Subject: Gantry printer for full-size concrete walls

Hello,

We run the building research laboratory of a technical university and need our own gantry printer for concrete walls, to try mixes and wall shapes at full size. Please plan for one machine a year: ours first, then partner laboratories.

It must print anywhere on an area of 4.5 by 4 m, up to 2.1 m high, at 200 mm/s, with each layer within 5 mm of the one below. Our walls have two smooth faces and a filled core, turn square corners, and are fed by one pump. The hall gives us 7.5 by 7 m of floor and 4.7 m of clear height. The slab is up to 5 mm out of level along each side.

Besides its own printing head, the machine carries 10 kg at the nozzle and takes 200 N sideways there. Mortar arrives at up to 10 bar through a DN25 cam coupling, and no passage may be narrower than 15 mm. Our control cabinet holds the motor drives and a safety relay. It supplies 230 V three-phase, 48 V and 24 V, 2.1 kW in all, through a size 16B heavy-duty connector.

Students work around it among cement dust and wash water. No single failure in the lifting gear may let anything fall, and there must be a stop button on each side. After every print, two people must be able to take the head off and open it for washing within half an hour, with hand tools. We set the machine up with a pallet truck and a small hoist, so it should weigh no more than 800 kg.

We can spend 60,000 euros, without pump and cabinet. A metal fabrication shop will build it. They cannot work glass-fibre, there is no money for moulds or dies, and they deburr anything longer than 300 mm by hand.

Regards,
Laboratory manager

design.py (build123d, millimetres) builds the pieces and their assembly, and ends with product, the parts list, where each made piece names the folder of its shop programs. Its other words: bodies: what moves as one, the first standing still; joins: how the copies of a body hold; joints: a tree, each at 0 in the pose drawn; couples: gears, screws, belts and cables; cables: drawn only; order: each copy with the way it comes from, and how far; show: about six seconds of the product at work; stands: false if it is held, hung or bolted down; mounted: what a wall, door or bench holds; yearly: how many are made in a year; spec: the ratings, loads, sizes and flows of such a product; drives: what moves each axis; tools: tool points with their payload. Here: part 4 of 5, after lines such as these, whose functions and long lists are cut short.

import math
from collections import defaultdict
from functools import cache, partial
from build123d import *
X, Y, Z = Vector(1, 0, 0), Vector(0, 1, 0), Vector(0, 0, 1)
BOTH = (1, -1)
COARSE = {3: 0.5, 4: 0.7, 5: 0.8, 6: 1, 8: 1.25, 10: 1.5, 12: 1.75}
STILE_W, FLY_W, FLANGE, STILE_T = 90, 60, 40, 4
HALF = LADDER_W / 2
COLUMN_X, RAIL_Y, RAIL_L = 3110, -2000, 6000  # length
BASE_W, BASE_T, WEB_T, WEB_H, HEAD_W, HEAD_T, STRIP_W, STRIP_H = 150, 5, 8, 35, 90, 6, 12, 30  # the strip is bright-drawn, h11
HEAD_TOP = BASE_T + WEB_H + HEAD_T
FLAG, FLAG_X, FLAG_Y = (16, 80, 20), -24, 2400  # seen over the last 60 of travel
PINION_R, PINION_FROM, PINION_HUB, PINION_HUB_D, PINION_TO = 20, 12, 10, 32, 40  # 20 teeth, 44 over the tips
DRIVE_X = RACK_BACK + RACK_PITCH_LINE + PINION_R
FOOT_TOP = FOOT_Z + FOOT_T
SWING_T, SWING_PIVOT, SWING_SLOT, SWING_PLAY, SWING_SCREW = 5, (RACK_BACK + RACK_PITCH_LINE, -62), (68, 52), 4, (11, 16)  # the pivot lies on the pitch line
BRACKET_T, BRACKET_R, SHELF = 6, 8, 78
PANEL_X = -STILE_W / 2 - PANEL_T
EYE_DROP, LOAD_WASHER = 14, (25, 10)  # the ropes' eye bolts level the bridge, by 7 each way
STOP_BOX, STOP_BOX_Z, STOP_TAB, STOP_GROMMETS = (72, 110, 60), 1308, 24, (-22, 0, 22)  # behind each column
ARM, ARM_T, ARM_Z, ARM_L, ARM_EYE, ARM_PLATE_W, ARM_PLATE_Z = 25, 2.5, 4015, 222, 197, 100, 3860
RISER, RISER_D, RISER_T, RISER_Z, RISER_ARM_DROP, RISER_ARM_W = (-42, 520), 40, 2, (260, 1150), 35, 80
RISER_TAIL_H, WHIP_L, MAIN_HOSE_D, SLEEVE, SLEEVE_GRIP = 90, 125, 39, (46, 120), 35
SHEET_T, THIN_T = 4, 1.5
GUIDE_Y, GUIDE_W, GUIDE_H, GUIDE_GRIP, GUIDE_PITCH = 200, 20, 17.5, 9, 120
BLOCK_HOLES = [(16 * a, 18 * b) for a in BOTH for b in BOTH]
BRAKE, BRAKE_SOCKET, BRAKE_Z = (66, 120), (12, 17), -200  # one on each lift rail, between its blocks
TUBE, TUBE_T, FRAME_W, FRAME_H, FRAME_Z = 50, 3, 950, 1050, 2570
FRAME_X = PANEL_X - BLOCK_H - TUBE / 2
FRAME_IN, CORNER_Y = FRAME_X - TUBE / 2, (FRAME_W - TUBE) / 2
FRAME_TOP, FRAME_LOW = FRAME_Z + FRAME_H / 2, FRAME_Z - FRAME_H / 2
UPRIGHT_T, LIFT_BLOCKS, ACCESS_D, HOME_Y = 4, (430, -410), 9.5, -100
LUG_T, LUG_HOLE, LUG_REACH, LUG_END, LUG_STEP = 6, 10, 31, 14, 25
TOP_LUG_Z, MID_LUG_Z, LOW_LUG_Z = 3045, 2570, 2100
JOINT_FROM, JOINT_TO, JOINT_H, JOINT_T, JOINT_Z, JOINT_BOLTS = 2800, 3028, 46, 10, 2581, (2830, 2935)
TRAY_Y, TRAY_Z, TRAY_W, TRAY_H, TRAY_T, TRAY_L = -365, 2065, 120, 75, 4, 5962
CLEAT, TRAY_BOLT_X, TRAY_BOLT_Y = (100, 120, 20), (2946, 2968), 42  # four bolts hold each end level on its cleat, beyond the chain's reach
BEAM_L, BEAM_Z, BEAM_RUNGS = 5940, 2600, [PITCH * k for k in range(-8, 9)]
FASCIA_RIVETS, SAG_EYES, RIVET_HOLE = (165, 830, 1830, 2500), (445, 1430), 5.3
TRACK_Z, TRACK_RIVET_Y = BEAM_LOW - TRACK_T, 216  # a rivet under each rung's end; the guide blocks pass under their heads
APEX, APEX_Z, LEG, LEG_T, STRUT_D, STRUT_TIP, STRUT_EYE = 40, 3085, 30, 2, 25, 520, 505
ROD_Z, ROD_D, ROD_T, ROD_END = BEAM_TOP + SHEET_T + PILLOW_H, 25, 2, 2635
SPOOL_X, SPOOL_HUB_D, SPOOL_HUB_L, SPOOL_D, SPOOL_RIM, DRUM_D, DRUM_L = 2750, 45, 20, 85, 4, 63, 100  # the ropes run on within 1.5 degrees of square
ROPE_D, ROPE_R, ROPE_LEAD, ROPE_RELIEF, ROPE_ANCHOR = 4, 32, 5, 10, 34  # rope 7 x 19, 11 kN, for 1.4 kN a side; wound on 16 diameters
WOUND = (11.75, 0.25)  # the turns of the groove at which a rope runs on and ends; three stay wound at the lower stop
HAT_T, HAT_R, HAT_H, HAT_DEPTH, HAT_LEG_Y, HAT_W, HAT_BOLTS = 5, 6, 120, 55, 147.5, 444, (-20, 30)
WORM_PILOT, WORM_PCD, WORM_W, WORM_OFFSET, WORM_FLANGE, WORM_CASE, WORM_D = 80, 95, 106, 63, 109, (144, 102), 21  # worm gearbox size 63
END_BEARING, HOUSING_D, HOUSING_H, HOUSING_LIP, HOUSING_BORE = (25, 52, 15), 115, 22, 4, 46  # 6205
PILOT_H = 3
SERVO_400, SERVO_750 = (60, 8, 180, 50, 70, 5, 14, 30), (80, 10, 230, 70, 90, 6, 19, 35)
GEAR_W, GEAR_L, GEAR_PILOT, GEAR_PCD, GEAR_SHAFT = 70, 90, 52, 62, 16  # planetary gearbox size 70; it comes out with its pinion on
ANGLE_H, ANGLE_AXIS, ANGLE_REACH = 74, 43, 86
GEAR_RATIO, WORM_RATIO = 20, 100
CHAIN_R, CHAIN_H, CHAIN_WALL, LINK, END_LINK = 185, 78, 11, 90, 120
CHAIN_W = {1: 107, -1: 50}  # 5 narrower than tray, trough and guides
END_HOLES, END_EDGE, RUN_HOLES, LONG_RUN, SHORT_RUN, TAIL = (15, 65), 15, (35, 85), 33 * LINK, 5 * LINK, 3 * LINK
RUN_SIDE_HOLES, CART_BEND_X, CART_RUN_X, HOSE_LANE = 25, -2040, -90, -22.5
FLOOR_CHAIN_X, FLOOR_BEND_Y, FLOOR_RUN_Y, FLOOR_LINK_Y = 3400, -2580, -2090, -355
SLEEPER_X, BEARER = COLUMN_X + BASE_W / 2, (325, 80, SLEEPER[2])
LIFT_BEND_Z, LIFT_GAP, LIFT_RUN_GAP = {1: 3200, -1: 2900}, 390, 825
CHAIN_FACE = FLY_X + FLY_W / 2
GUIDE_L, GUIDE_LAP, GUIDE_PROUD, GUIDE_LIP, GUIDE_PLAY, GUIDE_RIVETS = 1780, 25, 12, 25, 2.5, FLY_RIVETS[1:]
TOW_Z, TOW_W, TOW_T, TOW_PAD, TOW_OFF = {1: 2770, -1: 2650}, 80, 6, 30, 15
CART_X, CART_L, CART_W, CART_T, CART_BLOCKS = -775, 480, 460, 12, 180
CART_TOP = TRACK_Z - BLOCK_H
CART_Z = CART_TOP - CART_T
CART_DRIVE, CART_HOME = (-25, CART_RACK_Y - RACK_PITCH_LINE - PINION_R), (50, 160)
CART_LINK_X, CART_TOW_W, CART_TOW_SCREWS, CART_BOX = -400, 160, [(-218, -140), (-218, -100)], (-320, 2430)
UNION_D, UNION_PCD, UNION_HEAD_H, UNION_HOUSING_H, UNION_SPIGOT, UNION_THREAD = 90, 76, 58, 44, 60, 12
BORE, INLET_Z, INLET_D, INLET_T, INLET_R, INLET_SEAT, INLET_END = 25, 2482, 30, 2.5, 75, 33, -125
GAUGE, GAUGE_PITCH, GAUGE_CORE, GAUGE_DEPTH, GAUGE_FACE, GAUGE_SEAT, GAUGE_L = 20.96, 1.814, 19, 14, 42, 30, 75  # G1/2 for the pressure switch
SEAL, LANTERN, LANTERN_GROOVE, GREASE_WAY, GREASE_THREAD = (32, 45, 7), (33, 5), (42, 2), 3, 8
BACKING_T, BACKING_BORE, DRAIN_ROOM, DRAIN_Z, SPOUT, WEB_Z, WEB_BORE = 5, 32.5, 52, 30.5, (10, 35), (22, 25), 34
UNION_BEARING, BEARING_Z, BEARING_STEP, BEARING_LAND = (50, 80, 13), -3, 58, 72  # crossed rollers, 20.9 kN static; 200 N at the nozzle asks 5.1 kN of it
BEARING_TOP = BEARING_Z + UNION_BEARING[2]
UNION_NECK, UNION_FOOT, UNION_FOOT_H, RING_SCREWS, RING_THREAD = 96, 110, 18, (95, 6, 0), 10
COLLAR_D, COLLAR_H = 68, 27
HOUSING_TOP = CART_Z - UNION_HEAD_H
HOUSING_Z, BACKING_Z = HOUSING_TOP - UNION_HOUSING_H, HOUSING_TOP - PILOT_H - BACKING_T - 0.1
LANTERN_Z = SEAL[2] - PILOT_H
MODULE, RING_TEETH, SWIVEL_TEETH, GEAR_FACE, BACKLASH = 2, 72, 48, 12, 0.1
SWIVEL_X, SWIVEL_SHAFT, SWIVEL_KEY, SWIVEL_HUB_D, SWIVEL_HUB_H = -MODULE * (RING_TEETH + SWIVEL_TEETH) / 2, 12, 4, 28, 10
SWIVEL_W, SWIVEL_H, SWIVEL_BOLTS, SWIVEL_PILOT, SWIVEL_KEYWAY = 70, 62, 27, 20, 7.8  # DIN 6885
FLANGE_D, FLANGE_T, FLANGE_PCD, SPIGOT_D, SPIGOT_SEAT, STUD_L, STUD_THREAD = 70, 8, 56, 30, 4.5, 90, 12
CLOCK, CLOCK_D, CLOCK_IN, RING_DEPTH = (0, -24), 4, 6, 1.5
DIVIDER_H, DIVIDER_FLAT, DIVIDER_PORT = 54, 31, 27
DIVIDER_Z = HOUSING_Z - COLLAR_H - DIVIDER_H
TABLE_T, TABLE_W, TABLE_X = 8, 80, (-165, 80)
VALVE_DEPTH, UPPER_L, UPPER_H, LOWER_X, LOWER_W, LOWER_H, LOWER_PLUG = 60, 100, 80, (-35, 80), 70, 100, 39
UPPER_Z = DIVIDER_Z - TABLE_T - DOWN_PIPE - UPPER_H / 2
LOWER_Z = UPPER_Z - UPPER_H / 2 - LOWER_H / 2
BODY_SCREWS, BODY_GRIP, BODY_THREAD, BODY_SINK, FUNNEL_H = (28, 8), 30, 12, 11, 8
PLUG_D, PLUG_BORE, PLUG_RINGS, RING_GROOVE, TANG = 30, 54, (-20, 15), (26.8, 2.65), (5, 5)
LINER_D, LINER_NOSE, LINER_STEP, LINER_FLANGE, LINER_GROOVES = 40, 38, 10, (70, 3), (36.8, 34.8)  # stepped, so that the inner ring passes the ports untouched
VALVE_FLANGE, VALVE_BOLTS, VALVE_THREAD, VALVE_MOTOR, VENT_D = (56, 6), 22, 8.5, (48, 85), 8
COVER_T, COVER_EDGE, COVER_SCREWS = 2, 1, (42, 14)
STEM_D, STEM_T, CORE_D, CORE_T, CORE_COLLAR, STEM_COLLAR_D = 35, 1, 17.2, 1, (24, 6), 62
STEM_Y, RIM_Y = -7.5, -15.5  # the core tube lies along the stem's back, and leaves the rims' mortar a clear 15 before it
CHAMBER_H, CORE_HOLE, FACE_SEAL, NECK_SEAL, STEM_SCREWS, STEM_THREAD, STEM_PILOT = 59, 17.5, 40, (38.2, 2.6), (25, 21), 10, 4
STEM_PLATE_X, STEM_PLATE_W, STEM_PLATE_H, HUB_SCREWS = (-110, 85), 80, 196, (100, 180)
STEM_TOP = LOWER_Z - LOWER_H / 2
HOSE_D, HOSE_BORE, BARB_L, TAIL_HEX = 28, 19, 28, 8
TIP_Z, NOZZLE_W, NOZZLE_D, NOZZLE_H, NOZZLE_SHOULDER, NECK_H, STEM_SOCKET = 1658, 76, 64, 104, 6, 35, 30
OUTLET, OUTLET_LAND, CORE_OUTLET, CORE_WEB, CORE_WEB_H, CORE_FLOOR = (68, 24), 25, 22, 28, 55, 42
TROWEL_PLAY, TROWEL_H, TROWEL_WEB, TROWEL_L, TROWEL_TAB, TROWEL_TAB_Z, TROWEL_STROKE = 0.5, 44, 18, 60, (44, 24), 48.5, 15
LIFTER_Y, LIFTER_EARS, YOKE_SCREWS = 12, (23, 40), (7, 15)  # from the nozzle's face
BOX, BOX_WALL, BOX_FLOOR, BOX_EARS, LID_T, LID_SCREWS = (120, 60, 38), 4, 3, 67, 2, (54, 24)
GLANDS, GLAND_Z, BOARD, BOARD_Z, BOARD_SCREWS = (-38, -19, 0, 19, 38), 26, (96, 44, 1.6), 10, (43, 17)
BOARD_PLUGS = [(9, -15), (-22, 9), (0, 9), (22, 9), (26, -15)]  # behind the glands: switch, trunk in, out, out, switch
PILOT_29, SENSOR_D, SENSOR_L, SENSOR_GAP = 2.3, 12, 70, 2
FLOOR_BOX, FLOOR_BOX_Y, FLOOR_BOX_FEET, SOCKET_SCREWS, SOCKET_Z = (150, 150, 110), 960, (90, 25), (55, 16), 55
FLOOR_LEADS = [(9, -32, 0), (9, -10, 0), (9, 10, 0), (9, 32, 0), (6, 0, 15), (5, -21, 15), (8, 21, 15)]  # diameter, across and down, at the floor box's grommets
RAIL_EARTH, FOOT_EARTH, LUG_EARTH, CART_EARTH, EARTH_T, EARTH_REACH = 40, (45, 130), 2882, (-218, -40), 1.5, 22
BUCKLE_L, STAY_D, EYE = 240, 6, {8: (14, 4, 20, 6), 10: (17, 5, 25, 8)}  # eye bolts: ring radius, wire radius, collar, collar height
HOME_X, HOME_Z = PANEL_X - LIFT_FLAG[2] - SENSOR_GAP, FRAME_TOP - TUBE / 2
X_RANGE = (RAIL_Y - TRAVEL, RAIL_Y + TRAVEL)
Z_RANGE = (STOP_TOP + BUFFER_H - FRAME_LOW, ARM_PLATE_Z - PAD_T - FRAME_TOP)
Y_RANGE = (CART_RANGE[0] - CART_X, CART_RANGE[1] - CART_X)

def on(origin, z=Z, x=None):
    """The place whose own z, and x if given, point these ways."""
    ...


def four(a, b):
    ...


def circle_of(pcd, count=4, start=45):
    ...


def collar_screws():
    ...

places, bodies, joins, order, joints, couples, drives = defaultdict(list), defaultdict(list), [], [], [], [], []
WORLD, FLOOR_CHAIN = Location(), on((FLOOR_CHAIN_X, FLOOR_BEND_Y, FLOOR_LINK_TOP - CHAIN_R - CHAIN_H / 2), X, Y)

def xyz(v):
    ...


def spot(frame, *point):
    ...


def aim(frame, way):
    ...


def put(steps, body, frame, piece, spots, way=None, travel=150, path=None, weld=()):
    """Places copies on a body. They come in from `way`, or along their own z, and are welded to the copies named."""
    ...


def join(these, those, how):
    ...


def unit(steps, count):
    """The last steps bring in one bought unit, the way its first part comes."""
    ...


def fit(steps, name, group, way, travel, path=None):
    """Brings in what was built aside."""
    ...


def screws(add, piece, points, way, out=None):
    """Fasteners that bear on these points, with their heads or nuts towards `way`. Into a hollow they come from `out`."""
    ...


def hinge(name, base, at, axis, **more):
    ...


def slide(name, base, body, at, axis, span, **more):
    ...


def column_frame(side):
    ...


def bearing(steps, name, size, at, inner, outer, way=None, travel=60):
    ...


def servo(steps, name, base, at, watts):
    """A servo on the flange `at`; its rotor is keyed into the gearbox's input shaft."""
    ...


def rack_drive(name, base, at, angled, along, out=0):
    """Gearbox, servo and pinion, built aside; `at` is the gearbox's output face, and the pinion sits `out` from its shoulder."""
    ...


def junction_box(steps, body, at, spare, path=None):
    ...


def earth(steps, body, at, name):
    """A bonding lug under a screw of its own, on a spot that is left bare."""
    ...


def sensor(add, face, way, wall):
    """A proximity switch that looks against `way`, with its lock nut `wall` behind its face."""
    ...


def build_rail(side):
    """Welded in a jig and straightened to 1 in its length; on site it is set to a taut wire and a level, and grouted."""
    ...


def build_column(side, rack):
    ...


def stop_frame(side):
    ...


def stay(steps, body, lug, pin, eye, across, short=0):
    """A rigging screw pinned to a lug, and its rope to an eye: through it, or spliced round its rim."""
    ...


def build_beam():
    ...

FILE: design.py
def build_end_frame(side, bridge, stub):
    frame, steps = column_frame(side), []
    add = partial(put, steps, "bridge", frame)
    sill = add("Frame sill", on((FRAME_X, 0, FRAME_LOW + TUBE / 2), Y, -Z))
    uprights = add("Frame upright", [Pos(FRAME_X, s * GUIDE_Y, FRAME_Z) for s in BOTH], weld=sill)
    for s, upright in zip(BOTH, uprights):
        add("Hoist nut bar", Pos(FRAME_IN + UPRIGHT_T, s * GUIDE_Y, ROD_Z), Z, FRAME_H / 2, weld=[upright])
    head = add("Frame head", on((FRAME_X, 0, FRAME_TOP - TUBE / 2), Y, Z), Z, weld=uprights)
    lugs = {}
    for s, upright in zip(BOTH, uprights):
        post = add("Frame post", on((FRAME_X, s * CORNER_Y, FRAME_Z), Z, Y * s), Y * s, weld=sill + head)
        for piece, z in (("Corner lug", TOP_LUG_Z), ("Stay lug", MID_LUG_Z), ("Stay lug", LOW_LUG_Z)):
            lugs[s * side, z] = add(piece, on((FRAME_IN, s * CORNER_Y - LUG_T / 2, z), Y, -X), -X, weld=post)[0]
        add("Beam lug", on((-COLUMN_X, s * (HALF + JOINT_T / 2) - JOINT_T / 2, JOINT_Z), Y, X), Y * s, 100, weld=[upright])
    add("Tray cleat", Pos(FRAME_IN, side * TRAY_Y, TRAY_Z), -X, weld=sill)
    add("Tow pad", on((FRAME_X, -side * HALF, TOW_Z[side]), Y * -side), travel=100, weld=[uprights[side > 0]])
    sensor(add, (HOME_X, HOME_Y, HOME_Z), -X, HOME_X - FRAME_IN)
    # Hoist bracket, with the gearbox on the right and a bearing on the left
    web = FRAME_IN - HAT_DEPTH
    add("Hoist bracket", on((web, 0, ROD_Z), X, Z), -X, 250)
    screws(add, "Cap screw M8x25", [(FRAME_IN - HAT_T, s * GUIDE_Y, ROD_Z + z) for s in BOTH for z in HAT_BOLTS], -X)
    at = frame * on((web + HAT_T, 0, ROD_Z), X)
    if side > 0:
        flange = at * on((WORM_OFFSET, -WORM_FLANGE, WORM_W / 2), -Y, -X)
        put(steps, "bridge", at, "Worm gearbox", WORLD)
        gear = put(steps, "cross rod", at, "Worm gearbox wheel", Rot(0, 0, 90))
        worm = put(steps, "Z rotor", flange, "Worm gearbox worm", WORLD)
        unit(steps, 3)
        motor = servo(steps, "Z rotor", "bridge", flange, 750)
        couples.append({"follows": "cross rod", "drive": "Z", "ratio": math.degrees(1 / ROPE_R), "cable": True})  # it is the rod that winds the bridge up
        couples.append({"follows": "Z rotor", "drive": "cross rod", "ratio": WORM_RATIO, "between": worm + gear, "unit": True})
        # The servo gives 2.39 Nm x 100 at 48%, 115 Nm; the worm gearbox is rated 124 Nm at 900 rpm, 185 peak. On the spools' 32 mm, 290 kg with hose and payload ask 91 Nm
        drives.append({"joint": "Z", "by": motor, "rated": 3580, "peak": 5780, "speed": 30, "brake": True})
    else:
        housing = put(steps, "bridge", at, "Bearing housing", WORLD)
        inner, outer = bearing(steps, "Rod bearing", END_BEARING, at * Pos(0, 0, HOUSING_LIP), "cross rod", "bridge")
        joins.extend([[outer, housing[0], "press"], [inner, stub[0], "press"]])  # the inner ring is a push fit with retaining compound
    screws(add, "Cap screw M8x16", [(web, a, ROD_Z + b) for a, b in circle_of(WORM_PCD)], -X)
    fit(bridge, HAND[side] + " end frame", steps, X * side, 300)
    add = partial(put, bridge, "bridge", WORLD)
    for s in BOTH:
        screws(add, "Bolt M10x30", [(side * x, s * (HALF + JOINT_T), JOINT_Z) for x in JOINT_BOLTS], Y * s)
        screws(add, "Nut M10", [(side * x, s * (HALF - STILE_T), JOINT_Z) for x in JOINT_BOLTS], Y * -s, Z * -700)
    earth(bridge, "bridge", on((side * LUG_EARTH, -HALF - JOINT_T, JOINT_Z), -Y, -Z), HAND[side] + " frame")
    return lugs

def build_bridge():
    steps, stubs, rack = build_beam()
    lugs = {side: build_end_frame(side, steps, stub) for side, stub in zip(BOTH, stubs)}
    add = partial(put, steps, "bridge", WORLD)
    add("Tray", on((0, TRAY_Y, TRAY_Z), X), path=[Z * 150, Y * -300])
    screws(add, "Bolt M8x20", [(x, TRAY_Y + y, TRAY_Z + TRAY_T) for row in TRAY_BOLT_X for x, y in four(row, TRAY_BOLT_Y)], Z)
    # Ten stays. The two legs that share an apex eye are one stay against twist; a front leg and the rear leg behind it are one against sag.
    # Each leg is set to 300 N, and the balancing stays to 900 N, at which the end frames stand square
    for side, s in four(1, 1):
        pin = lambda z, end=side: Vector(end * (COLUMN_X + FRAME_IN - LUG_REACH), s * CORNER_Y, z)
        tie = partial(stay, steps, "bridge", across=Y)
        sag = s * (HALF + THIN_T + EYE_OUT)
        tie(lugs[side][s, TOP_LUG_Z], pin(TOP_LUG_Z + LUG_STEP), Vector(side * (APEX / 2 + EYE_OUT), 0, APEX_Z), short=EYE_RIM)
        tie(lugs[side][s, TOP_LUG_Z], pin(TOP_LUG_Z), Vector(-side * SAG_EYES[0], sag, BEAM_Z))
        tie(lugs[side][s, TOP_LUG_Z], pin(TOP_LUG_Z - LUG_STEP), Vector(side * SAG_EYES[1], sag, BEAM_Z))
        tie(lugs[side][s, MID_LUG_Z], pin(MID_LUG_Z), Vector(0, s * STRUT_EYE, BEAM_Z - LEG / 2 - EYE_OUT))  # against bending along the rails
        tie(lugs[side][s, LOW_LUG_Z], pin(LOW_LUG_Z), Vector(0, s * CORNER_Y, LOW_LUG_Z))  # balances the others
    fit(order, "bridge", steps, -Y, 1200)
    for side in BOTH:
        add = partial(put, order, "bridge", column_frame(side))
        for z in (*LIFT_BLOCKS, BRAKE_Z):
            spots = [on((FRAME_X + TUBE / 2 - UPRIGHT_T, s * GUIDE_Y + y, FRAME_Z + z + dz), -X) for s in BOTH for y, dz in BLOCK_HOLES]
            add("Block screw M5x10", spots, path=[X * -400, Z * math.copysign(700, z)])
    slide("Z", "columns", "bridge", (COLUMN_X + PANEL_X, 0, FRAME_Z), Z, Z_RANGE)
    return rack


def build_union():
    steps, group, frame = [], [], Pos(CART_X, 0, HOUSING_Z)
    add, turning = partial(put, steps, "cart", frame), partial(put, group, "head", frame)
    housing = add("Union housing", WORLD)
    spindle = turning("Union spindle", WORLD)
    inner, outer = bearing(group, "Union bearing", UNION_BEARING, frame * Pos(0, 0, BEARING_Z), "head", "cart", Z, 80)
    joins.extend([[inner, spindle[0], "press"], [outer, housing[0], "press"]])
    turning("Spindle nut", Pos(0, 0, BEARING_TOP), Z, 60)
    fit(steps, "spindle", group, -Z, 70)
    ring_gear = add("Ring gear", Pos(0, 0, -GEAR_FACE), -Z, 50)
    screws(add, "Cap screw M5x20", [(x, y, -GEAR_FACE) for x, y in circle_of(*RING_SCREWS)], -Z)
    join(put(steps, "head", frame, "Slinger", Pos(0, 0, WEB_Z[1]), Z, 50), spindle, "press")
    add("Drain spout", on((0, UNION_NECK / 2, DRAIN_Z), Y), travel=20)
    add("Seal backing", Pos(0, 0, BACKING_Z - HOUSING_Z), Z, 40)
    group = []
    aside = partial(put, group, "cart", Pos(CART_X, 0, 0))
    head = aside("Union head", Pos(0, 0, HOUSING_TOP))
    pipe = aside("Inlet pipe", Pos(0, 0, INLET_Z), -Y, 30, weld=head)
    join(aside("Cam coupling", on((INLET_END, TRAY_Y, INLET_Z), -X, Z), travel=40), pipe, "solder")  # silver-brazed by torch
    join(aside("Lip seal", Pos(0, 0, HOUSING_TOP + LANTERN_Z + LANTERN[1]), -Z, 30), head, "press")
    aside("Lantern ring", Pos(0, 0, HOUSING_TOP + LANTERN_Z), -Z, 30)
    join(aside("Lip seal", Pos(0, 0, HOUSING_TOP - PILOT_H), -Z, 30), head, "press")
    aside("Grease nipple", on((UNION_D / 2, 0, HOUSING_TOP + LANTERN_Z + LANTERN[1] / 2), X), travel=20)
    aside("Pressure switch", on((-GAUGE_FACE, 0, INLET_Z), -X), travel=40)
    fit(steps, "union head", group, Z, 40)
    return steps, ring_gear


def metering_device(steps, name, at):
    """`at` lies in the plug's middle, with z away from the gearmotor and x along the passage."""
    face = at * on((0, 0, -VALVE_DEPTH / 2 - LINER_FLANGE[1]), -Z)
    for body, piece, seals in (("head", "Plug liner", ("Liner mouth ring", "Liner ring")), (name, "Metering plug", ("Plug ring", "Plug ring"))):
        group = []
        put(group, body, at, piece, WORLD)
        for seal, z in zip(seals, PLUG_RINGS):
            put(group, body, at, seal, Pos(0, 0, z), Z, VALVE_DEPTH / 2 - z + 5)
        fit(steps, f"{name} {piece.split()[-1]}", group, aim(at, -Z), 70)
    motor = put(steps, "head", face, "Metering gearmotor", WORLD, Z, 30) + put(steps, name, face, "Metering gearmotor output", WORLD)
    unit(steps, 2)
    screws(partial(put, steps, "head", face), "Cap screw M4x16", [(x, y, VALVE_FLANGE[1]) for x, y in four(VALVE_BOLTS, VALVE_BOLTS)], Z, Z * VALVE_MOTOR[1])
    hinge(name, "head", at.position, aim(at, Z), range=[0, 90])
    drives.append({"joint": name, "by": motor, "rated": 4, "peak": 10, "speed": 180})


def build_stack(ring_gear):
    """Valve bodies, down pipe, motor table and divider, from the bottom up."""
    steps, frame = [], Pos(CART_X, 0, 0)
    add = partial(put, steps, "head", frame)
    lower_top, upper_top, table = LOWER_Z + LOWER_H / 2, UPPER_Z + UPPER_H / 2, DIVIDER_Z - TABLE_T
    clock = lambda piece, z, into: join(add(piece, Pos(*CLOCK, z - CLOCK_IN), travel=30), into, "press")
    seal = lambda floor: add("Flange ring", Pos(0, 0, floor + RING_DEPTH / 2), travel=20)
    lower = add("Lower valve body", Pos(0, 0, LOWER_Z))
    group = []
    tube = put(group, "head", frame, "Core tube", Pos(0, 0, TIP_Z + CORE_FLOOR + 0.5))
    put(group, "head", frame, "Core collar", Pos(0, 0, lower_top - CORE_COLLAR[1]), travel=20, weld=tube)
    fit(steps, "core tube", group, Z, 460)
    seal(lower_top - RING_DEPTH)
    clock("Spring pin 4x12", lower_top, lower)
    upper = add("Upper valve body", Pos(0, 0, UPPER_Z), travel=30)
    add("Cap screw M6x40", [Pos(x, y, lower_top + BODY_GRIP) for x, y in four(*BODY_SCREWS)], travel=100)
    seal(upper_top - SPIGOT_SEAT)
    clock("Spring pin 4x12", upper_top, upper)
    pipe = add("Down pipe", Pos(0, 0, upper_top), travel=30)
    for s in BOTH:
        add("Bolt M6x16", [Pos(x, y, upper_top + FLANGE_T) for x, y in circle_of(FLANGE_PCD) if s * y > 0], path=[Z * 18, Y * s * 80])
    clock("Spring pin 4x20", table, pipe)
    # The motor table turns with the head, and its pinion walks round the fixed gear
    group, base = [], frame * Pos(SWIVEL_X, 0, DIVIDER_Z)
    put(group, "head", frame, "Motor table", Pos(0, 0, table))
    shaft = base * Rot(0, 0, 180 / SWIVEL_TEETH)
    motor = put(group, "head", base, "Swivel actuator", WORLD) + put(group, "swivel pinion", shaft, "Swivel actuator output", WORLD)
    unit(group, 2)
    screws(partial(put, group, "head", base), "Cap screw M5x16", [(x, y, -TABLE_T) for x, y in four(SWIVEL_BOLTS, SWIVEL_BOLTS)], -Z)
    pinion = put(group, "swivel pinion", shaft, "Swivel pinion", Pos(0, 0, HOUSING_Z - GEAR_FACE - DIVIDER_Z), Z, 40)
    screws(partial(put, group, "swivel pinion", shaft), "Set screw M5x8", [(0, -SWIVEL_HUB_D / 2, HOUSING_Z + SWIVEL_HUB_H / 2 - DIVIDER_Z)], -Y)
    fit(steps, "motor table", group, Z, 30)
    joints.append({"name": "swivel", "type": "hinge", "on": "cart", "moves": "head", "at": [CART_X, 0, HOUSING_Z], "axis": [0, 0, 1], "range": [-180, 180]})
    hinge("swivel pinion", "head", base.position, Z)
    couples.append({"follows": "swivel pinion", "drive": "swivel", "ratio": RING_TEETH / SWIVEL_TEETH, "between": pinion + ring_gear})
    drives.append({"joint": "swivel", "by": motor, "rated": 10, "peak": 40, "speed": 180})  # 6.8 Nm, 28 Nm peak, through 72:48
    seal(DIVIDER_Z + PILOT_H)
    divider = add("Flow divider", Pos(0, 0, DIVIDER_Z), travel=30)
    seal(DIVIDER_Z + DIVIDER_H - SPIGOT_SEAT)
    clock("Spring pin 4x12", DIVIDER_Z + DIVIDER_H, divider)
    return steps


def build_head(steps, ring_gear):
    """Four nuts hold the head on the spindle's studs; it comes off whole, to be opened and washed."""
    frame = Pos(CART_X, 0, 0)
    add = partial(put, steps, "head", frame)
    add("Stud", [Pos(x, y, HOUSING_Z - COLLAR_H + STUD_THREAD) for x, y in circle_of(FLANGE_PCD)], -Z, 20)
    fit(steps, "valve stack", build_stack(ring_gear), -Z, 100)
    for s in BOTH:
        add("Nut M6", [on((x, y, DIVIDER_Z - TABLE_T - FLANGE_T), -Z) for x, y in circle_of(FLANGE_PCD) if s * y > 0], path=[Z * -12, Y * s * 80])
    add("Valve cover", on((0, -VALVE_DEPTH / 2, UPPER_Z), -Y), travel=30)
    screws(add, "Cap screw M4x8", [(x, -VALVE_DEPTH / 2 - COVER_T, UPPER_Z + z) for x, z in four(*COVER_SCREWS)], -Y)
    metering_device(steps, "core valve", frame * on((0, 0, UPPER_Z), Y, Z))
    metering_device(steps, "rim valve", frame * on((LOWER_PLUG, RIM_Y, LOWER_Z), Y, X))
    ports = [Vector(DIVIDER_FLAT, 0, DIVIDER_Z + DIVIDER_PORT), Vector(LOWER_X[1], RIM_Y, LOWER_Z)]
    tails = add("Hose tail", [on(port, X) for port in ports], travel=30)
    group = []
    aside = partial(put, group, "head", frame)
    hose = aside("Branch hose", on((0, RIM_Y, LOWER_Z), X.cross(ports[0] - ports[1]).normalized(), X))
    join(aside("Hose clamp", [on(port + X * (TAIL_HEX + BARB_L / 2), X) for port in ports], -X, 30), hose, "clamp")
    fit(steps, "branch hose", group, X, 60)
    join(hose, tails, "press")
    # Stem, nozzle and trowel
    group, top, frame = [], TIP_Z + NOZZLE_H + NECK_H, Pos(CART_X, STEM_Y, 0)
    aside, add = partial(put, group, "head", frame), partial(put, steps, "head", frame)
    plate = aside("Stem plate", Pos(0, 0, STEM_TOP - SHEET_T))
    stem = aside("Stem", Pos(0, 0, top - STEM_SOCKET + 0.5), -Z, 30, weld=plate)
    aside("Stem collar", Pos(0, 0, top), -Z, 50, weld=stem)
    aside("Head hub", Pos(STEM_PLATE_X[0] + SHEET_T, 0, STEM_TOP - SHEET_T), X, 60)
    screws(aside, "Cap screw M4x10", [(STEM_PLATE_X[0], 0, STEM_TOP - SHEET_T + z) for z in HUB_SCREWS], -X)
    aside("Stem ring", Pos(0, 0, STEM_TOP + RING_DEPTH / 2), travel=20)
    fit(steps, "stem", group, -Z, 380)
    screws(add, "Cap screw M6x12", [(x, y, STEM_TOP - SHEET_T) for x, y in four(*STEM_SCREWS)], -Z)
    add("Neck ring", Pos(0, 0, top - NECK_SEAL[1] / 2), -Z, 120)
    group = []
    nozzle = put(group, "head", frame, "Nozzle", Pos(0, -STEM_Y, TIP_Z))
    join(put(group, "head", frame, "Nozzle insert", [Pos(x, y, top) for x, y in collar_screws()], travel=20), nozzle, "press")
    fit(steps, "nozzle", group, -Z, 120)
    screws(add, "Cap screw M4x12", [(x, y, top + SHEET_T) for x, y in collar_screws()], Z)
    at = frame * Pos(0, -NOZZLE_D / 2, TIP_Z + TROWEL_TAB_Z)
    lifter = put(steps, "head", at, "Trowel actuator", WORLD, -Y, 40) + put(steps, "trowel", at, "Trowel actuator yoke", WORLD)
    unit(steps, 2)
    screws(partial(put, steps, "head", at), "Tapping screw 2.9x9.5", [(s * LIFTER_EARS[0], -3, LIFTER_EARS[1]) for s in BOTH], -Y)
    put(steps, "trowel", frame, "Trowel", on((0, -NOZZLE_D / 2 - TROWEL_PLAY, TIP_Z), -Y, X), -Z, 70)
    screws(partial(put, steps, "trowel", at), "Cap screw M3x6", [(s * YOKE_SCREWS[0], -YOKE_SCREWS[1], -THIN_T) for s in BOTH], -Z)
    slide("trowel", "head", "trowel", spot(at, 0, -LIFTER_Y, 15), -Z, (0, TROWEL_STROKE))
    drives.append({"joint": "trowel", "by": lifter, "rated": 50, "peak": 80, "speed": 10})


def build_cart(rack):
    steps, frame = [], Pos(CART_X, 0, 0)
    add = partial(put, steps, "cart", frame)
    add("Cart plate", Pos(0, 0, CART_Z))
    group, pinion = rack_drive("Y", "cart", frame * on((*CART_DRIVE, CART_Z), -Z, -X), True, Z)
    fit(steps, "Y drive", group, -Z, 80)
    screws(add, "Bolt M5x20", [(CART_DRIVE[0] + x, CART_DRIVE[1] + y, CART_TOP) for x, y in circle_of(GEAR_PCD)], Z)
    couples.append({"follows": "Y pinion", "drive": "Y", "ratio": math.degrees(1 / PINION_R), "between": pinion + rack, "unit": True})
    sensor(add, (*CART_HOME, CART_TOP), -Z, CART_T)
    earth(steps, "cart", frame * on((*CART_EARTH, CART_Z), -Z, -X), "cart")
    group, ring_gear = build_union()
    fit(steps, "union", group, -Z, 100)
    screws(add, "Cap screw M8x80", [(x, y, CART_TOP) for x, y in circle_of(UNION_PCD)], Z)
    add("Cart tow arm", Pos(0, 0, CART_TOP))
    screws(add, "Cap screw M6x16", [(x, y, CART_TOP + SHEET_T) for x, y in CART_TOW_SCREWS], Z)
    junction_box(steps, "cart", frame * on((CART_BOX[0], TRAY_Y - TRAY_W / 2 - SHEET_T, CART_BOX[1]), -Y, -X), (3, 4))
    fit(order, "cart", steps, None, None, [Z * -150, Y * 900])
    screws(partial(put, order, "cart", frame), "Block screw M5x18", [(x + b, y + a, CART_Z) for x, y in four(CART_BLOCKS, GUIDE_Y) for a, b in BLOCK_HOLES], -Z)
    slide("Y", "bridge", "cart", (CART_X, 0, TRACK_Z), X, Y_RANGE)
    build_head(order, ring_gear)


class Chain:
    """An energy chain. `at` is the middle of its bend: x towards the open ends, y from the standing run to the moving one."""

    def __init__(self, name, base, rider, drive, sign, at, width, run, gap):
        self.name, self.base, self.rider, self.at, self.width, self.run, self.gap = name, base, rider, at, width, run, gap
        self.kind, self.tail = "Wide" if width == CHAIN_W[1] else "Narrow", TAIL * (sign > 0)
        span = [v / 2 for v in next(j["range"] for j in joints if j["name"] == drive)]
        slide(name, base, name, at.position, aim(at, X) * sign, span, **({"lifts_off": True} if sign > 0 else {}))
        couples.append({"follows": name, "drive": drive, "ratio": 0.5, "cable": True})

    def lay(self, piece, way, shift=0):
        add = partial(put, order, self.base, self.at)
        add(piece, Pos(self.run[0], -CHAIN_R - shift), **way)
        self.bend(way)
        return [spot(self.at, self.run[1] - x, -CHAIN_R - CHAIN_H / 2 - shift, 0) for x in RUN_HOLES]

    def bend(self, way):
        put(order, self.name, self.at, self.kind + " chain bend", WORLD, **way)
        if self.tail:
            put(order, self.name, self.at, "Wide chain tail", Pos(0, -CHAIN_R), **way)
            unit(order, 2)

    def end(self, way):
        put(order, self.rider, self.at, self.kind + " chain end", Pos(self.gap, CHAIN_R), **way)
        return [spot(self.at, self.gap + x, CHAIN_R + CHAIN_H / 2, s * (self.width / 2 - END_EDGE)) for x in END_HOLES for s in BOTH]

    def through(self, across, out=0):
        """The way of a lead from the standing end to the moving one."""
        r = CHAIN_R + out
        marks = [(self.base, self.run[1], -r, -X), (self.base, self.run[0], -r, -X), (self.name, 0, -r, -X), (self.name, -r / math.sqrt(2), -r / math.sqrt(2), Y - X), (self.name, -r, 0, Y),
                 (self.name, -r / math.sqrt(2), r / math.sqrt(2), Y + X), (self.name, 0, r, X), (self.rider, self.gap, r, X), (self.rider, self.gap + END_LINK, r, X)]
        return [(body, spot(self.at, x, y, across), aim(self.at, way)) for body, x, y, way in marks]


def build_chains():
    reach = CHAIN_R + CHAIN_H / 2
    chain = chains["floor"] = Chain("floor chain", "ground", "columns", "X", 1, FLOOR_CHAIN, CHAIN_W[1], (FLOOR_RUN_Y - FLOOR_BEND_Y, FLOOR_RUN_Y - FLOOR_BEND_Y + LONG_RUN), FLOOR_LINK_Y - FLOOR_BEND_Y)
    chain.bend({"way": Y, "travel": 100})
    screws(partial(put, order, "columns", WORLD), "Cap screw M6x12", [p + Z * SHEET_T for p in chain.end({"way": Z, "travel": 200})], Z)
    # In the tray
    chain = chains["cart"] = Chain("cart chain", "bridge", "cart", "Y", 1, on((CART_BEND_X, TRAY_Y, TRAY_Z + TRAY_T + reach), -Y, X), CHAIN_W[1],
                                   (CART_RUN_X - CART_BEND_X, CART_RUN_X - CART_BEND_X + LONG_RUN), CART_X + CART_LINK_X - CART_BEND_X)
    screws(partial(put, order, "bridge", WORLD), "Cap screw M6x12", [p - Z * TRAY_T for p in chain.lay("Long chain run", {"path": [Y * 80, Z * 300]})], -Z)
    screws(partial(put, order, "cart", WORLD), "Cap screw M6x12", [p + Z * SHEET_T for p in chain.end({"way": -X, "travel": 200})], Z)
    # Outside the columns
    for side in BOTH:
        x, column = side * (COLUMN_X + CHAIN_FACE + GUIDE_PLAY + CHAIN_W[side] / 2), "columns"
        chain = chains[side] = Chain(HAND[side] + " lift chain", column, "bridge", "Z", -1, on((x, 0, LIFT_BEND_Z[side]), -X, -Z), CHAIN_W[side], (LIFT_RUN_GAP, LIFT_RUN_GAP + SHORT_RUN), LIFT_GAP)
        holes = chain.lay("Short chain run" if side > 0 else "Narrow chain run", {"way": -X, "travel": 2000}, HALF - reach)
        screws(partial(put, order, column, WORLD), "Cap screw M6x12", [p + Y * THIN_T for p in holes], Y)
        add = partial(put, order, "bridge", WORLD)
        outer = chain.end({"way": Z * -side, "travel": 200})[side > 0::2]
        bar = -HALF - TOW_OFF
        add("Tow spacer", on((outer[0].X, -reach, (outer[0].Z + outer[1].Z) / 2), -Y))
        add("Long tow bar" if side > 0 else "Short tow bar", on((side * COLUMN_X, bar - TOW_T * (side < 0), TOW_Z[side]), Y * -side, X * side), X * side, 600)
        screws(add, "Cap screw M6x30", [(p.X, bar - TOW_T, p.Z) for p in outer], -Y)
        screws(add, "Cap screw M6x20", [(side * (COLUMN_X + FRAME_X), bar - TOW_T, TOW_Z[side] + z - TOW_W / 2) for z in END_HOLES], -Y)


HAND, EYE_OUT, EYE_RIM, stays, boxes, chains, earths = {1: "right", -1: "left"}, EYE[8][0] + EYE[8][3] - 1, EYE[8][0] + EYE[8][1], [], [], {}, {}
slide("X", "ground", "columns", (COLUMN_X, 0, HEAD_TOP + STRIP_H), Y, X_RANGE)
for column_side, rail_rack in [(side, build_rail(side)) for side in BOTH]:
    build_column(column_side, rail_rack)
build_cart(build_bridge())
build_chains()


# ---------------------------------------------------------------- Ropes, hose and leads

def lead(d, finish, *marks):
    """Marks are (body, point) or (body, point, direction); without one, the lead heads from the mark before to the mark after."""
    points = [Vector(m[1]) for m in marks]
    ways = [Vector(m[2]) if len(m) > 2 else points[min(k + 1, len(points) - 1)] - points[max(k - 1, 0)] for k, m in enumerate(marks)]
    return {"d": d, "finish": finish, "through": [[m[0], xyz(p), xyz(w.normalized())] for m, p, w in zip(marks, points, ways)]}


def back(marks):
    return [(body, point, -way) for body, point, way in marks[::-1]]


def coil(body, start, end, turns, radius):
    at, rise = on(start, Vector(end) - Vector(start)), (Vector(end) - Vector(start)).length / (4 * turns)
    return [(body, spot(at * Rot(0, 0, 90 * k), radius, 0, rise * k)) for k in range(4 * turns + 1)]


def hoist_rope(side):
    """From the column's arm down the front of the spool, and along its groove to the anchor."""
    eye = (side * (COLUMN_X + PANEL_X - BRACKET_T - ARM_EYE), 0, ARM_Z - ARM / 2 - EYE_DROP - EYE[10][3] - 2 * EYE[10][0] - EYE[10][1] + 1)
    drum, start = on((side * SPOOL_X, 0, ROD_Z), X * side, Z), SPOOL_HUB_L + SPOOL_RIM + ROPE_RELIEF / 2
    first, last = WOUND
    wraps = [(first - quarter / 4, ROPE_R) for quarter in range(round(4 * (first - last)))]
    marks = []
    for turns, radius in [*wraps, (last + 0.13, ROPE_ANCHOR), (last + 0.04, ROPE_ANCHOR)]:
        at = drum * Pos(0, 0, start + ROPE_LEAD * turns) * Rot(0, 0, -side * 360 * turns)
        marks.append(("cross rod" if marks else "bridge", spot(at, radius, 0, 0), aim(at, Y * side)))
    anchor = spot(drum, 0, -side * ROPE_ANCHOR, SPOOL_HUB_L + SPOOL_RIM / 2)
    return lead(ROPE_D, "stainless steel", ("columns", eye), *marks, ("cross rod", anchor, X * -side))


def ropes():
    """Stays are 4 mm rope, coated to 6. The thimbles and swages at the eyes are not drawn"""
    return [lead(STAY_D, "white plastic", (body, a), (body, b)) for body, a, b in stays] + [hoist_rope(side) for side in BOTH]


def running_links():
    runs = []
    for chain in chains.values():
        d = min(CHAIN_H, chain.width)
        for a, b in {(s * (chain.width - d) / 2, s * (CHAIN_H - d) / 2) for s in BOTH}:
            marks = chain.through(a, b)
            runs += [lead(d, "black plastic", marks[1], (chain.name, marks[2][1] - marks[2][2] * chain.tail, marks[2][2])), lead(d, "black plastic", *marks[6:8])]
    return runs


def from_box(number, gland):
    """From a plug on a junction board out through its gland."""
    body, at = boxes[number]
    marks = [((*BOARD_PLUGS[gland], BOARD_Z + BOARD[2] + 1), Z), ((GLANDS[gland], BOX[1] / 2 - 8, GLAND_Z), Y), ((GLANDS[gland], BOX[1] / 2 + 22, GLAND_Z), Y)]
    return [(body, spot(at, *point), aim(at, way)) for point, way in marks]


def leads():
    floor, cart, right, left = (chains[k].through for k in ("floor", "cart", 1, -1))
    G, B, C, H = "columns", "bridge", "cart", "head"
    power, safety, signal, bond = partial(lead, 9, "black rubber"), partial(lead, 8, "black rubber"), partial(lead, 6, "black rubber"), partial(lead, 5, "#7a9a30 plastic")
    plug_x, servo_z = COLUMN_X + DRIVE_X + SERVO_400[0] / 2 + 22, FOOT_TOP + SWING_T + GEAR_L + SERVO_400[2] - 45
    grommet = lambda k: [("ground", (FLOOR_CHAIN_X + FLOOR_LEADS[k][1], FLOOR_BOX_Y + y, BEARER[2] + SOCKET_Z - FLOOR_LEADS[k][2]), -Y) for y in (FLOOR_BOX[1] / 2, -FLOOR_BOX[1] / 2 - 3)]
    from_socket = lambda k: [*grommet(k), *floor(*FLOOR_LEADS[k][1:])[1:]]
    to_lug = lambda name: back([earths[name]])[0]
    climb = lambda a, b=0: [(G, (3290 - a, 185 + b, 900), Z), *right(a, b)]
    to_bridge = lambda k, drop=0: [(B, (3215, -262 - 9 * k, 2530 - drop)), (B, (3100, -262 - 9 * k, 2470 - drop), -X), (B, (2990, -290 - 9 * k, 2440 - drop))]
    to_tray = lambda k, a, b=0, drop=0: [*to_bridge(k, drop)[:2], (B, (3030, TRAY_Y - a, 2330)), (B, (2985, TRAY_Y - a, 2165)), *cart(a, b)]
    along_beam = lambda y: [(B, (2880, y, 2520)), (B, (2740, y, 2622), -X), (B, (-2740, y, 2622), -X), (B, (-2880, y, 2520)), (B, (-2990, -270, 2420)), (B, (-3110, -262, 2350), -X), (B, (-3240, -242, 2320))]
    hub = lambda k: (H, (CART_X + STEM_PLATE_X[0] + SHEET_T + 11, STEM_Y - 29, STEM_TOP - SHEET_T + HUB_SCREWS[0] + 7 + 22 * k))
    head = lambda x, y, z, *way: (H, (CART_X + x, y, z), *way)
    motor_end = -VALVE_DEPTH / 2 - LINER_FLANGE[1] - VALVE_MOTOR[1] - 8
    hoist_plug = (COLUMN_X + FRAME_IN - HAT_DEPTH + HAT_T + WORM_W / 2, WORM_OFFSET - SERVO_750[0] / 2 - 22, ROD_Z - WORM_FLANGE - SERVO_750[2] + 45)
    home = lambda s: [(B, (s * 2905, s * HOME_Y, HOME_Z - 60), Z), (B, (s * (COLUMN_X + HOME_X - SENSOR_L), s * HOME_Y, HOME_Z), X * s)]
    below_stop = lambda s, k: [(G, spot(stop_frame(s), STOP_GROMMETS[k], STOP_TAB / 2 + y, STOP_BOX[2] - 20), -Z) for y in (4, -15)]
    above_stop = lambda s: [(G, spot(stop_frame(s), 0, STOP_TAB / 2 + STOP_BOX[1] + y, STOP_BOX[2] - 20), Z) for y in (-4, 15)]
    brake_z = FRAME_Z + BRAKE_Z
    brake = lambda s, t: [(B, (s * (COLUMN_X + FRAME_X), t * 125, brake_z), X * s), (B, (s * (COLUMN_X + PANEL_X - BRAKE_SOCKET[1]), t * (GUIDE_Y - BRAKE[0] / 2 - BRAKE_SOCKET[0]), brake_z), Y * t)]
    washer = lambda s: [(G, (s * (COLUMN_X - 25), HALF + 4, z), Z) for z in (1600, 2800, 3980)] + [
        (G, (s * 3060, HALF + 10, 4030)), (G, (s * 3020, 215, 4040)), (G, (s * 2960, 30, 4038)), (G, (s * (COLUMN_X + PANEL_X - BRACKET_T - ARM_EYE + LOAD_WASHER[0] / 2 + 12), 0, ARM_Z + ARM / 2 + LOAD_WASHER[1] / 2), X * -s)]
    return [
        # Mortar hose, DN25, 40 bar
        lead(MAIN_HOSE_D, "black rubber", (G, (COLUMN_X + RISER[0], RISER[1], RISER_Z[1] + RISER_TAIL_H + WHIP_L - SLEEVE_GRIP + SLEEVE[1]), Z), (G, (3075, 512, 1540)), (G, (3150, 465, 1670)), (G, (3255, 300, 1740)),
             (G, (3250, 195, 1840)), *right(HOSE_LANE), (B, (3250, -250, 2480)), (B, (3130, -275, 2330)), (B, (3000, -335, 2180)), *cart(HOSE_LANE), (C, (CART_X + INLET_END - 125, TRAY_Y, INLET_Z), X)),
        # Servos
        power(*from_socket(0), (G, (3350, -90, 380)), (G, (3290, 0, servo_z + 15)), (G, (plug_x, 0, servo_z), -X)),
        power(*from_socket(1), (G, (3370, 0, 480)), *climb(8, 12), *to_bridge(0), (B, (2940, -170, 2400)), (B, hoist_plug, Y)),
        power(*from_socket(2), (G, (3390, 0, 480)), *climb(20, 12), *to_tray(1, 12, 12), (C, (CART_X - 255, -310, 2455)), (C, (CART_X - 230, -150, 2455)),
              (C, (CART_X + CART_DRIVE[0] - ANGLE_REACH - SERVO_400[2] + 45, CART_DRIVE[1] - SERVO_400[0] / 2 - 22, CART_Z - ANGLE_AXIS), Y)),
        power(*from_socket(3), (G, (3410, 0, 480)), *climb(32, 12), *to_bridge(2), *along_beam(-140), *back(left(0, 12)), (G, (-3250, 190, 700), -Z), (G, (-3280, 60, servo_z + 60)), (G, (-plug_x, 0, servo_z), X)),
        # 48 V and CAN: floor box to the right foot, on to the cart, and on to the left foot
        signal(*from_socket(4), (G, (3330, -40, 400)), (G, (3200, 79, 330)), *back(from_box(0, 1))),
        signal(*from_box(0, 2), (G, (3200, 120, 420)), *climb(14, -12), *to_tray(3, 30, -12), (C, (CART_X - 245, -402, 2420)), (C, (CART_X - 275, -430, 2360)), *back(from_box(2, 1))),
        signal(*from_box(0, 3), (G, (3200, 135, 420)), *climb(28, -12), *to_bridge(4), *along_beam(-120), *back(left(0, -12)), (G, (-3240, 170, 560), -Z), (G, (-3150, 110, 330)), *back(from_box(1, 1))),
        # Switches
        *(signal(*from_box(s < 0, 0), ("columns", (s * 3092, 50, 250)), ("columns", (s * (COLUMN_X + FLAG_X), 0, HEAD_TOP + FLAG[2] + SENSOR_GAP + SENSOR_L), -Z)) for s in BOTH),
        signal(*from_box(0, 4), (G, (3200, 150, 420)), *climb(38, -12), *to_bridge(5), (B, (2900, -120, 2500)), (B, (2900, -110, 2800)), *home(1)),
        signal(*from_box(1, 4), (G, (-3160, 140, 330)), (G, (-3232, 170, 560), Z), *left(8, -12), *[(B, p) for _, p, *_ in along_beam(-100)[:-5:-1]], (B, (-2900, -100, 2800)), *home(-1)),
        signal(*from_box(2, 0), (C, (CART_X - 275, -410, 2360)), (C, (CART_X - 190, -260, 2455)), (C, (CART_X + 70, -90, 2450)), (C, (CART_X + 95, 50, 2445)), (C, (CART_X + 60, 135, 2425)),
               (C, (CART_X + CART_HOME[0], CART_HOME[1], CART_TOP - SENSOR_L), Z)),
        # Safety circuit: right stop box, the four rail brakes, left stop box; from the boxes, the load washers and the pressure switch
        safety(*from_socket(6), (G, (3421, 0, 480)), (G, (3330, 250, 820)), (G, (3170, 268, 1200)), *back(below_stop(1, 0))),
        safety(*below_stop(1, 1), (G, (3160, 280, 1225), X), (G, (3255, 245, 1340)), (G, (3265, 185, 1650), Z), *right(6, -12), *to_bridge(1, 12), (B, (2950, -200, brake_z + 20)), *brake(1, -1)),
        safety(*back(brake(1, -1)), (B, (2930, -130, 2430)), *along_beam(-160)[:4], (B, (-2930, -130, 2430)), *brake(-1, -1)),
        safety(*back(brake(-1, -1)), (B, (-2950, -200, brake_z + 20)), *along_beam(-160)[4:], *back(left(0)), (G, (-3245, 200, 1450), -Z), (G, (-3230, 262, 1280)), (G, (-3170, 268, 1230), X), *back(below_stop(-1, 2))),
        *(signal(*back(brake(s, -1)), (B, (s * 2975, -80, brake_z - 50)), (B, (s * 2975, 80, brake_z - 60)), *brake(s, 1)) for s in BOTH),
        *(signal(*above_stop(s), *washer(s)) for s in BOTH),
        signal(*below_stop(1, 2), (G, (3150, 290, 1205), X), (G, (3265, 255, 1330)), (G, (3240, 190, 1650), Z), *right(34), *to_tray(2, 30, 12, 12), (C, (CART_X - 245, -330, 2470)), (C, (CART_X - 215, -120, 2475)),
               (C, (CART_X - 180, -20, INLET_Z)), (C, (CART_X - GAUGE_FACE - GAUGE_L, 0, INLET_Z), X)),
        # Protective bonding, 6 mm2, past every bearing and guide: socket, right foot and rail, right frame, cart, left frame, left foot
        bond(*from_socket(5), (G, (3330, 0, 400)), (G, (3260, 130, 180)), to_lug("right foot")),
        bond(earths["rail"], ("ground", (3250, 900, 40)), ("ground", (FLOOR_CHAIN_X - FLOOR_BOX[0] / 2 - 10, FLOOR_BOX_Y, BEARER[2] + SOCKET_Z), X)),
        bond(earths["right foot"], (G, (3240, 150, 200)), (G, (3250, 170, 480)), *climb(24), *to_bridge(1)[:2], (B, (2940, -250, 2480)), to_lug("right frame")),
        bond(earths["right frame"], (B, (2910, -270, 2470)), (B, (3020, -330, 2380)), *to_tray(0, 14, -12)[3:], (C, (CART_X - 240, -340, 2440)), (C, (CART_X - 290, -120, 2470)), to_lug("cart")),
        bond(earths["right frame"], (B, (2900, -200, 2480)), *along_beam(-80)[:4], (B, (-2900, -200, 2480)), to_lug("left frame")),
        bond(earths["left frame"], *along_beam(-80)[4:], *back(left(-8, -12)), (G, (-3250, 150, 560), -Z), (G, (-3250, -100, 200)), to_lug("left foot")),
        # A spiral cord of 1.2 m reaches the head, for half a turn each way
        signal(*from_box(2, 2), (C, (CART_X - 305, -405, 2360)), *coil(C, (CART_X - 240, -320, 2410), (CART_X - 225, -90, 2415), 7, 18), head(-225, -30, 2355), head(SWIVEL_X - SWIVEL_W / 2 - 14, 0, DIVIDER_Z + 15, X)),
        signal(head(SWIVEL_X - SWIVEL_W / 2 - 14, 0, DIVIDER_Z + 15, -X), head(-190, -30, 2290), head(-120, -75, 2235), (*hub(3), Y)),
        signal((*hub(2), -Y), head(-60, -150, 2200), head(0, motor_end, UPPER_Z, Y)),
        signal((*hub(1), -Y), head(-30, -178, 2130), head(LOWER_PLUG, RIM_Y + motor_end, LOWER_Z, Y)),
        signal((*hub(0), -Y), head(-55, -65, 2075), head(-15, -57, 2040), head(0, STEM_Y - 22, 1990, -Z), head(0, STEM_Y - 22, 1860, -Z), head(0, STEM_Y - 44, TIP_Z + TROWEL_TAB_Z + 55, -Z)),
    ]

# ---------------------------------------------------------------- What each piece is

STEEL, ALU, SOFT_ALU, STAINLESS, SHAFT = "mild steel S235", "aluminium 6061-T6", "aluminium 5052-H32", "stainless steel 304", "steel C45"
YELLOW, RED, WINE, WHITE, BLACK, ZINC, GREY = "#dcb81e paint", "#b8382c paint", "#7a1a20 paint", "#eeeadc paint", "black paint", "zinc steel", "#8e8c80 paint"
MADE = {
    (STEEL, GREY): ["Rail base", "Rail web", "Rail head", "Guide strip", "Rail end", "Rail flag", "Trough", "Sleeper", "Box bearer", "Bearing cradle"],
    (STEEL, RED): ["Arm plate", "Hoist arm", "Arm plug", "Arm brace"],
    (STEEL, WINE): ["Lift flag"],
    (STEEL, BLACK): ["Floor tow arm", "Cart tow arm"],
    (STEEL, ZINC): ["Retainer", "Stop post", "Stop head", "Cart flag", "Drive plate", "Bearing spacer", "Wheel spacer"],
    ("spring steel", ZINC): ["Mesh spring"],
    (SHAFT, ZINC): ["Wheel", "Floating wheel", "Right spool", "Left spool", "Bearing housing", "Union housing"],
    (SHAFT, "blackened steel"): ["Ring gear", "Swivel pinion", "Drive shaft", "Idler shaft"],
    (ALU, YELLOW): ["Foot plate", "Spring lug", "Gusset", "Skirt", "Column stile", "Stile stiffener", "Rung", "Fly stile", "Fly rung", "Top tie", "Beam stile", "Middle rung"],
    (ALU, RED): ["Frame post", "Frame sill", "Frame head", "Frame upright", "Stay lug", "Corner lug", "Beam lug", "Tray cleat", "Hoist nut bar", "Tow pad", "Tray"],
    (ALU, WHITE): ["Apex block", "A-frame leg", "Side strut"],
    (ALU, BLACK): ["Tow spacer", "Long tow bar", "Short tow bar", "Motor table", "Valve cover"],
    (ALU, "aluminium"): ["Lift nut bar", "Track nut bar", "Front track", "Rear track", "Cart stop", "Deck plate", "Strut bar", "Cart plate"],
    (SOFT_ALU, YELLOW): ["Right fascia", "Left fascia", "Fascia splice"],
    (SOFT_ALU, WINE): ["Column panel"],
    (SOFT_ALU, BLACK): ["Chain fence", "Wide chain guide", "Narrow chain guide"],
    (SOFT_ALU, "aluminium"): ["Hoist bracket", "Box lid"],
    (STAINLESS, "stainless steel"): ["Cross rod", "Riser", "Riser arm", "Union head", "Inlet pipe", "Seal backing", "Lantern ring", "Flow divider", "Down pipe", "Upper valve body", "Lower valve body",
                                     "Stem plate", "Stem", "Stem collar", "Core tube", "Core collar", "Trowel"],
    ("stainless steel 420", "stainless steel"): ["Union spindle", "Metering plug"],
    ("acetal (POM)", "black plastic"): ["Plug liner"],
    ("foam", "black foam"): ["Lid gasket"],
    ("ABS", "black plastic"): ["Height marker"],
    ("ASA", "#6e7072 plastic"): ["Nozzle", "Stile cap"],
    ("ASA", "white plastic"): ["Junction box"],
    ("FR4", "green plastic"): ["Junction board"],
}


def threads(d, spots, way, depth, pitch=None, male=False):
    return [{"male": male, "d": d, "pitch": pitch or COARSE[d], "from": xyz(p), "to": xyz(Vector(p) + way * depth)} for p in spots]


def bought(name, material, finish, grams, *tapped):
    return {"bought": name, "material": material, "finish": finish, "grams": grams, **({"threads": sum(tapped, [])} if tapped else {})}
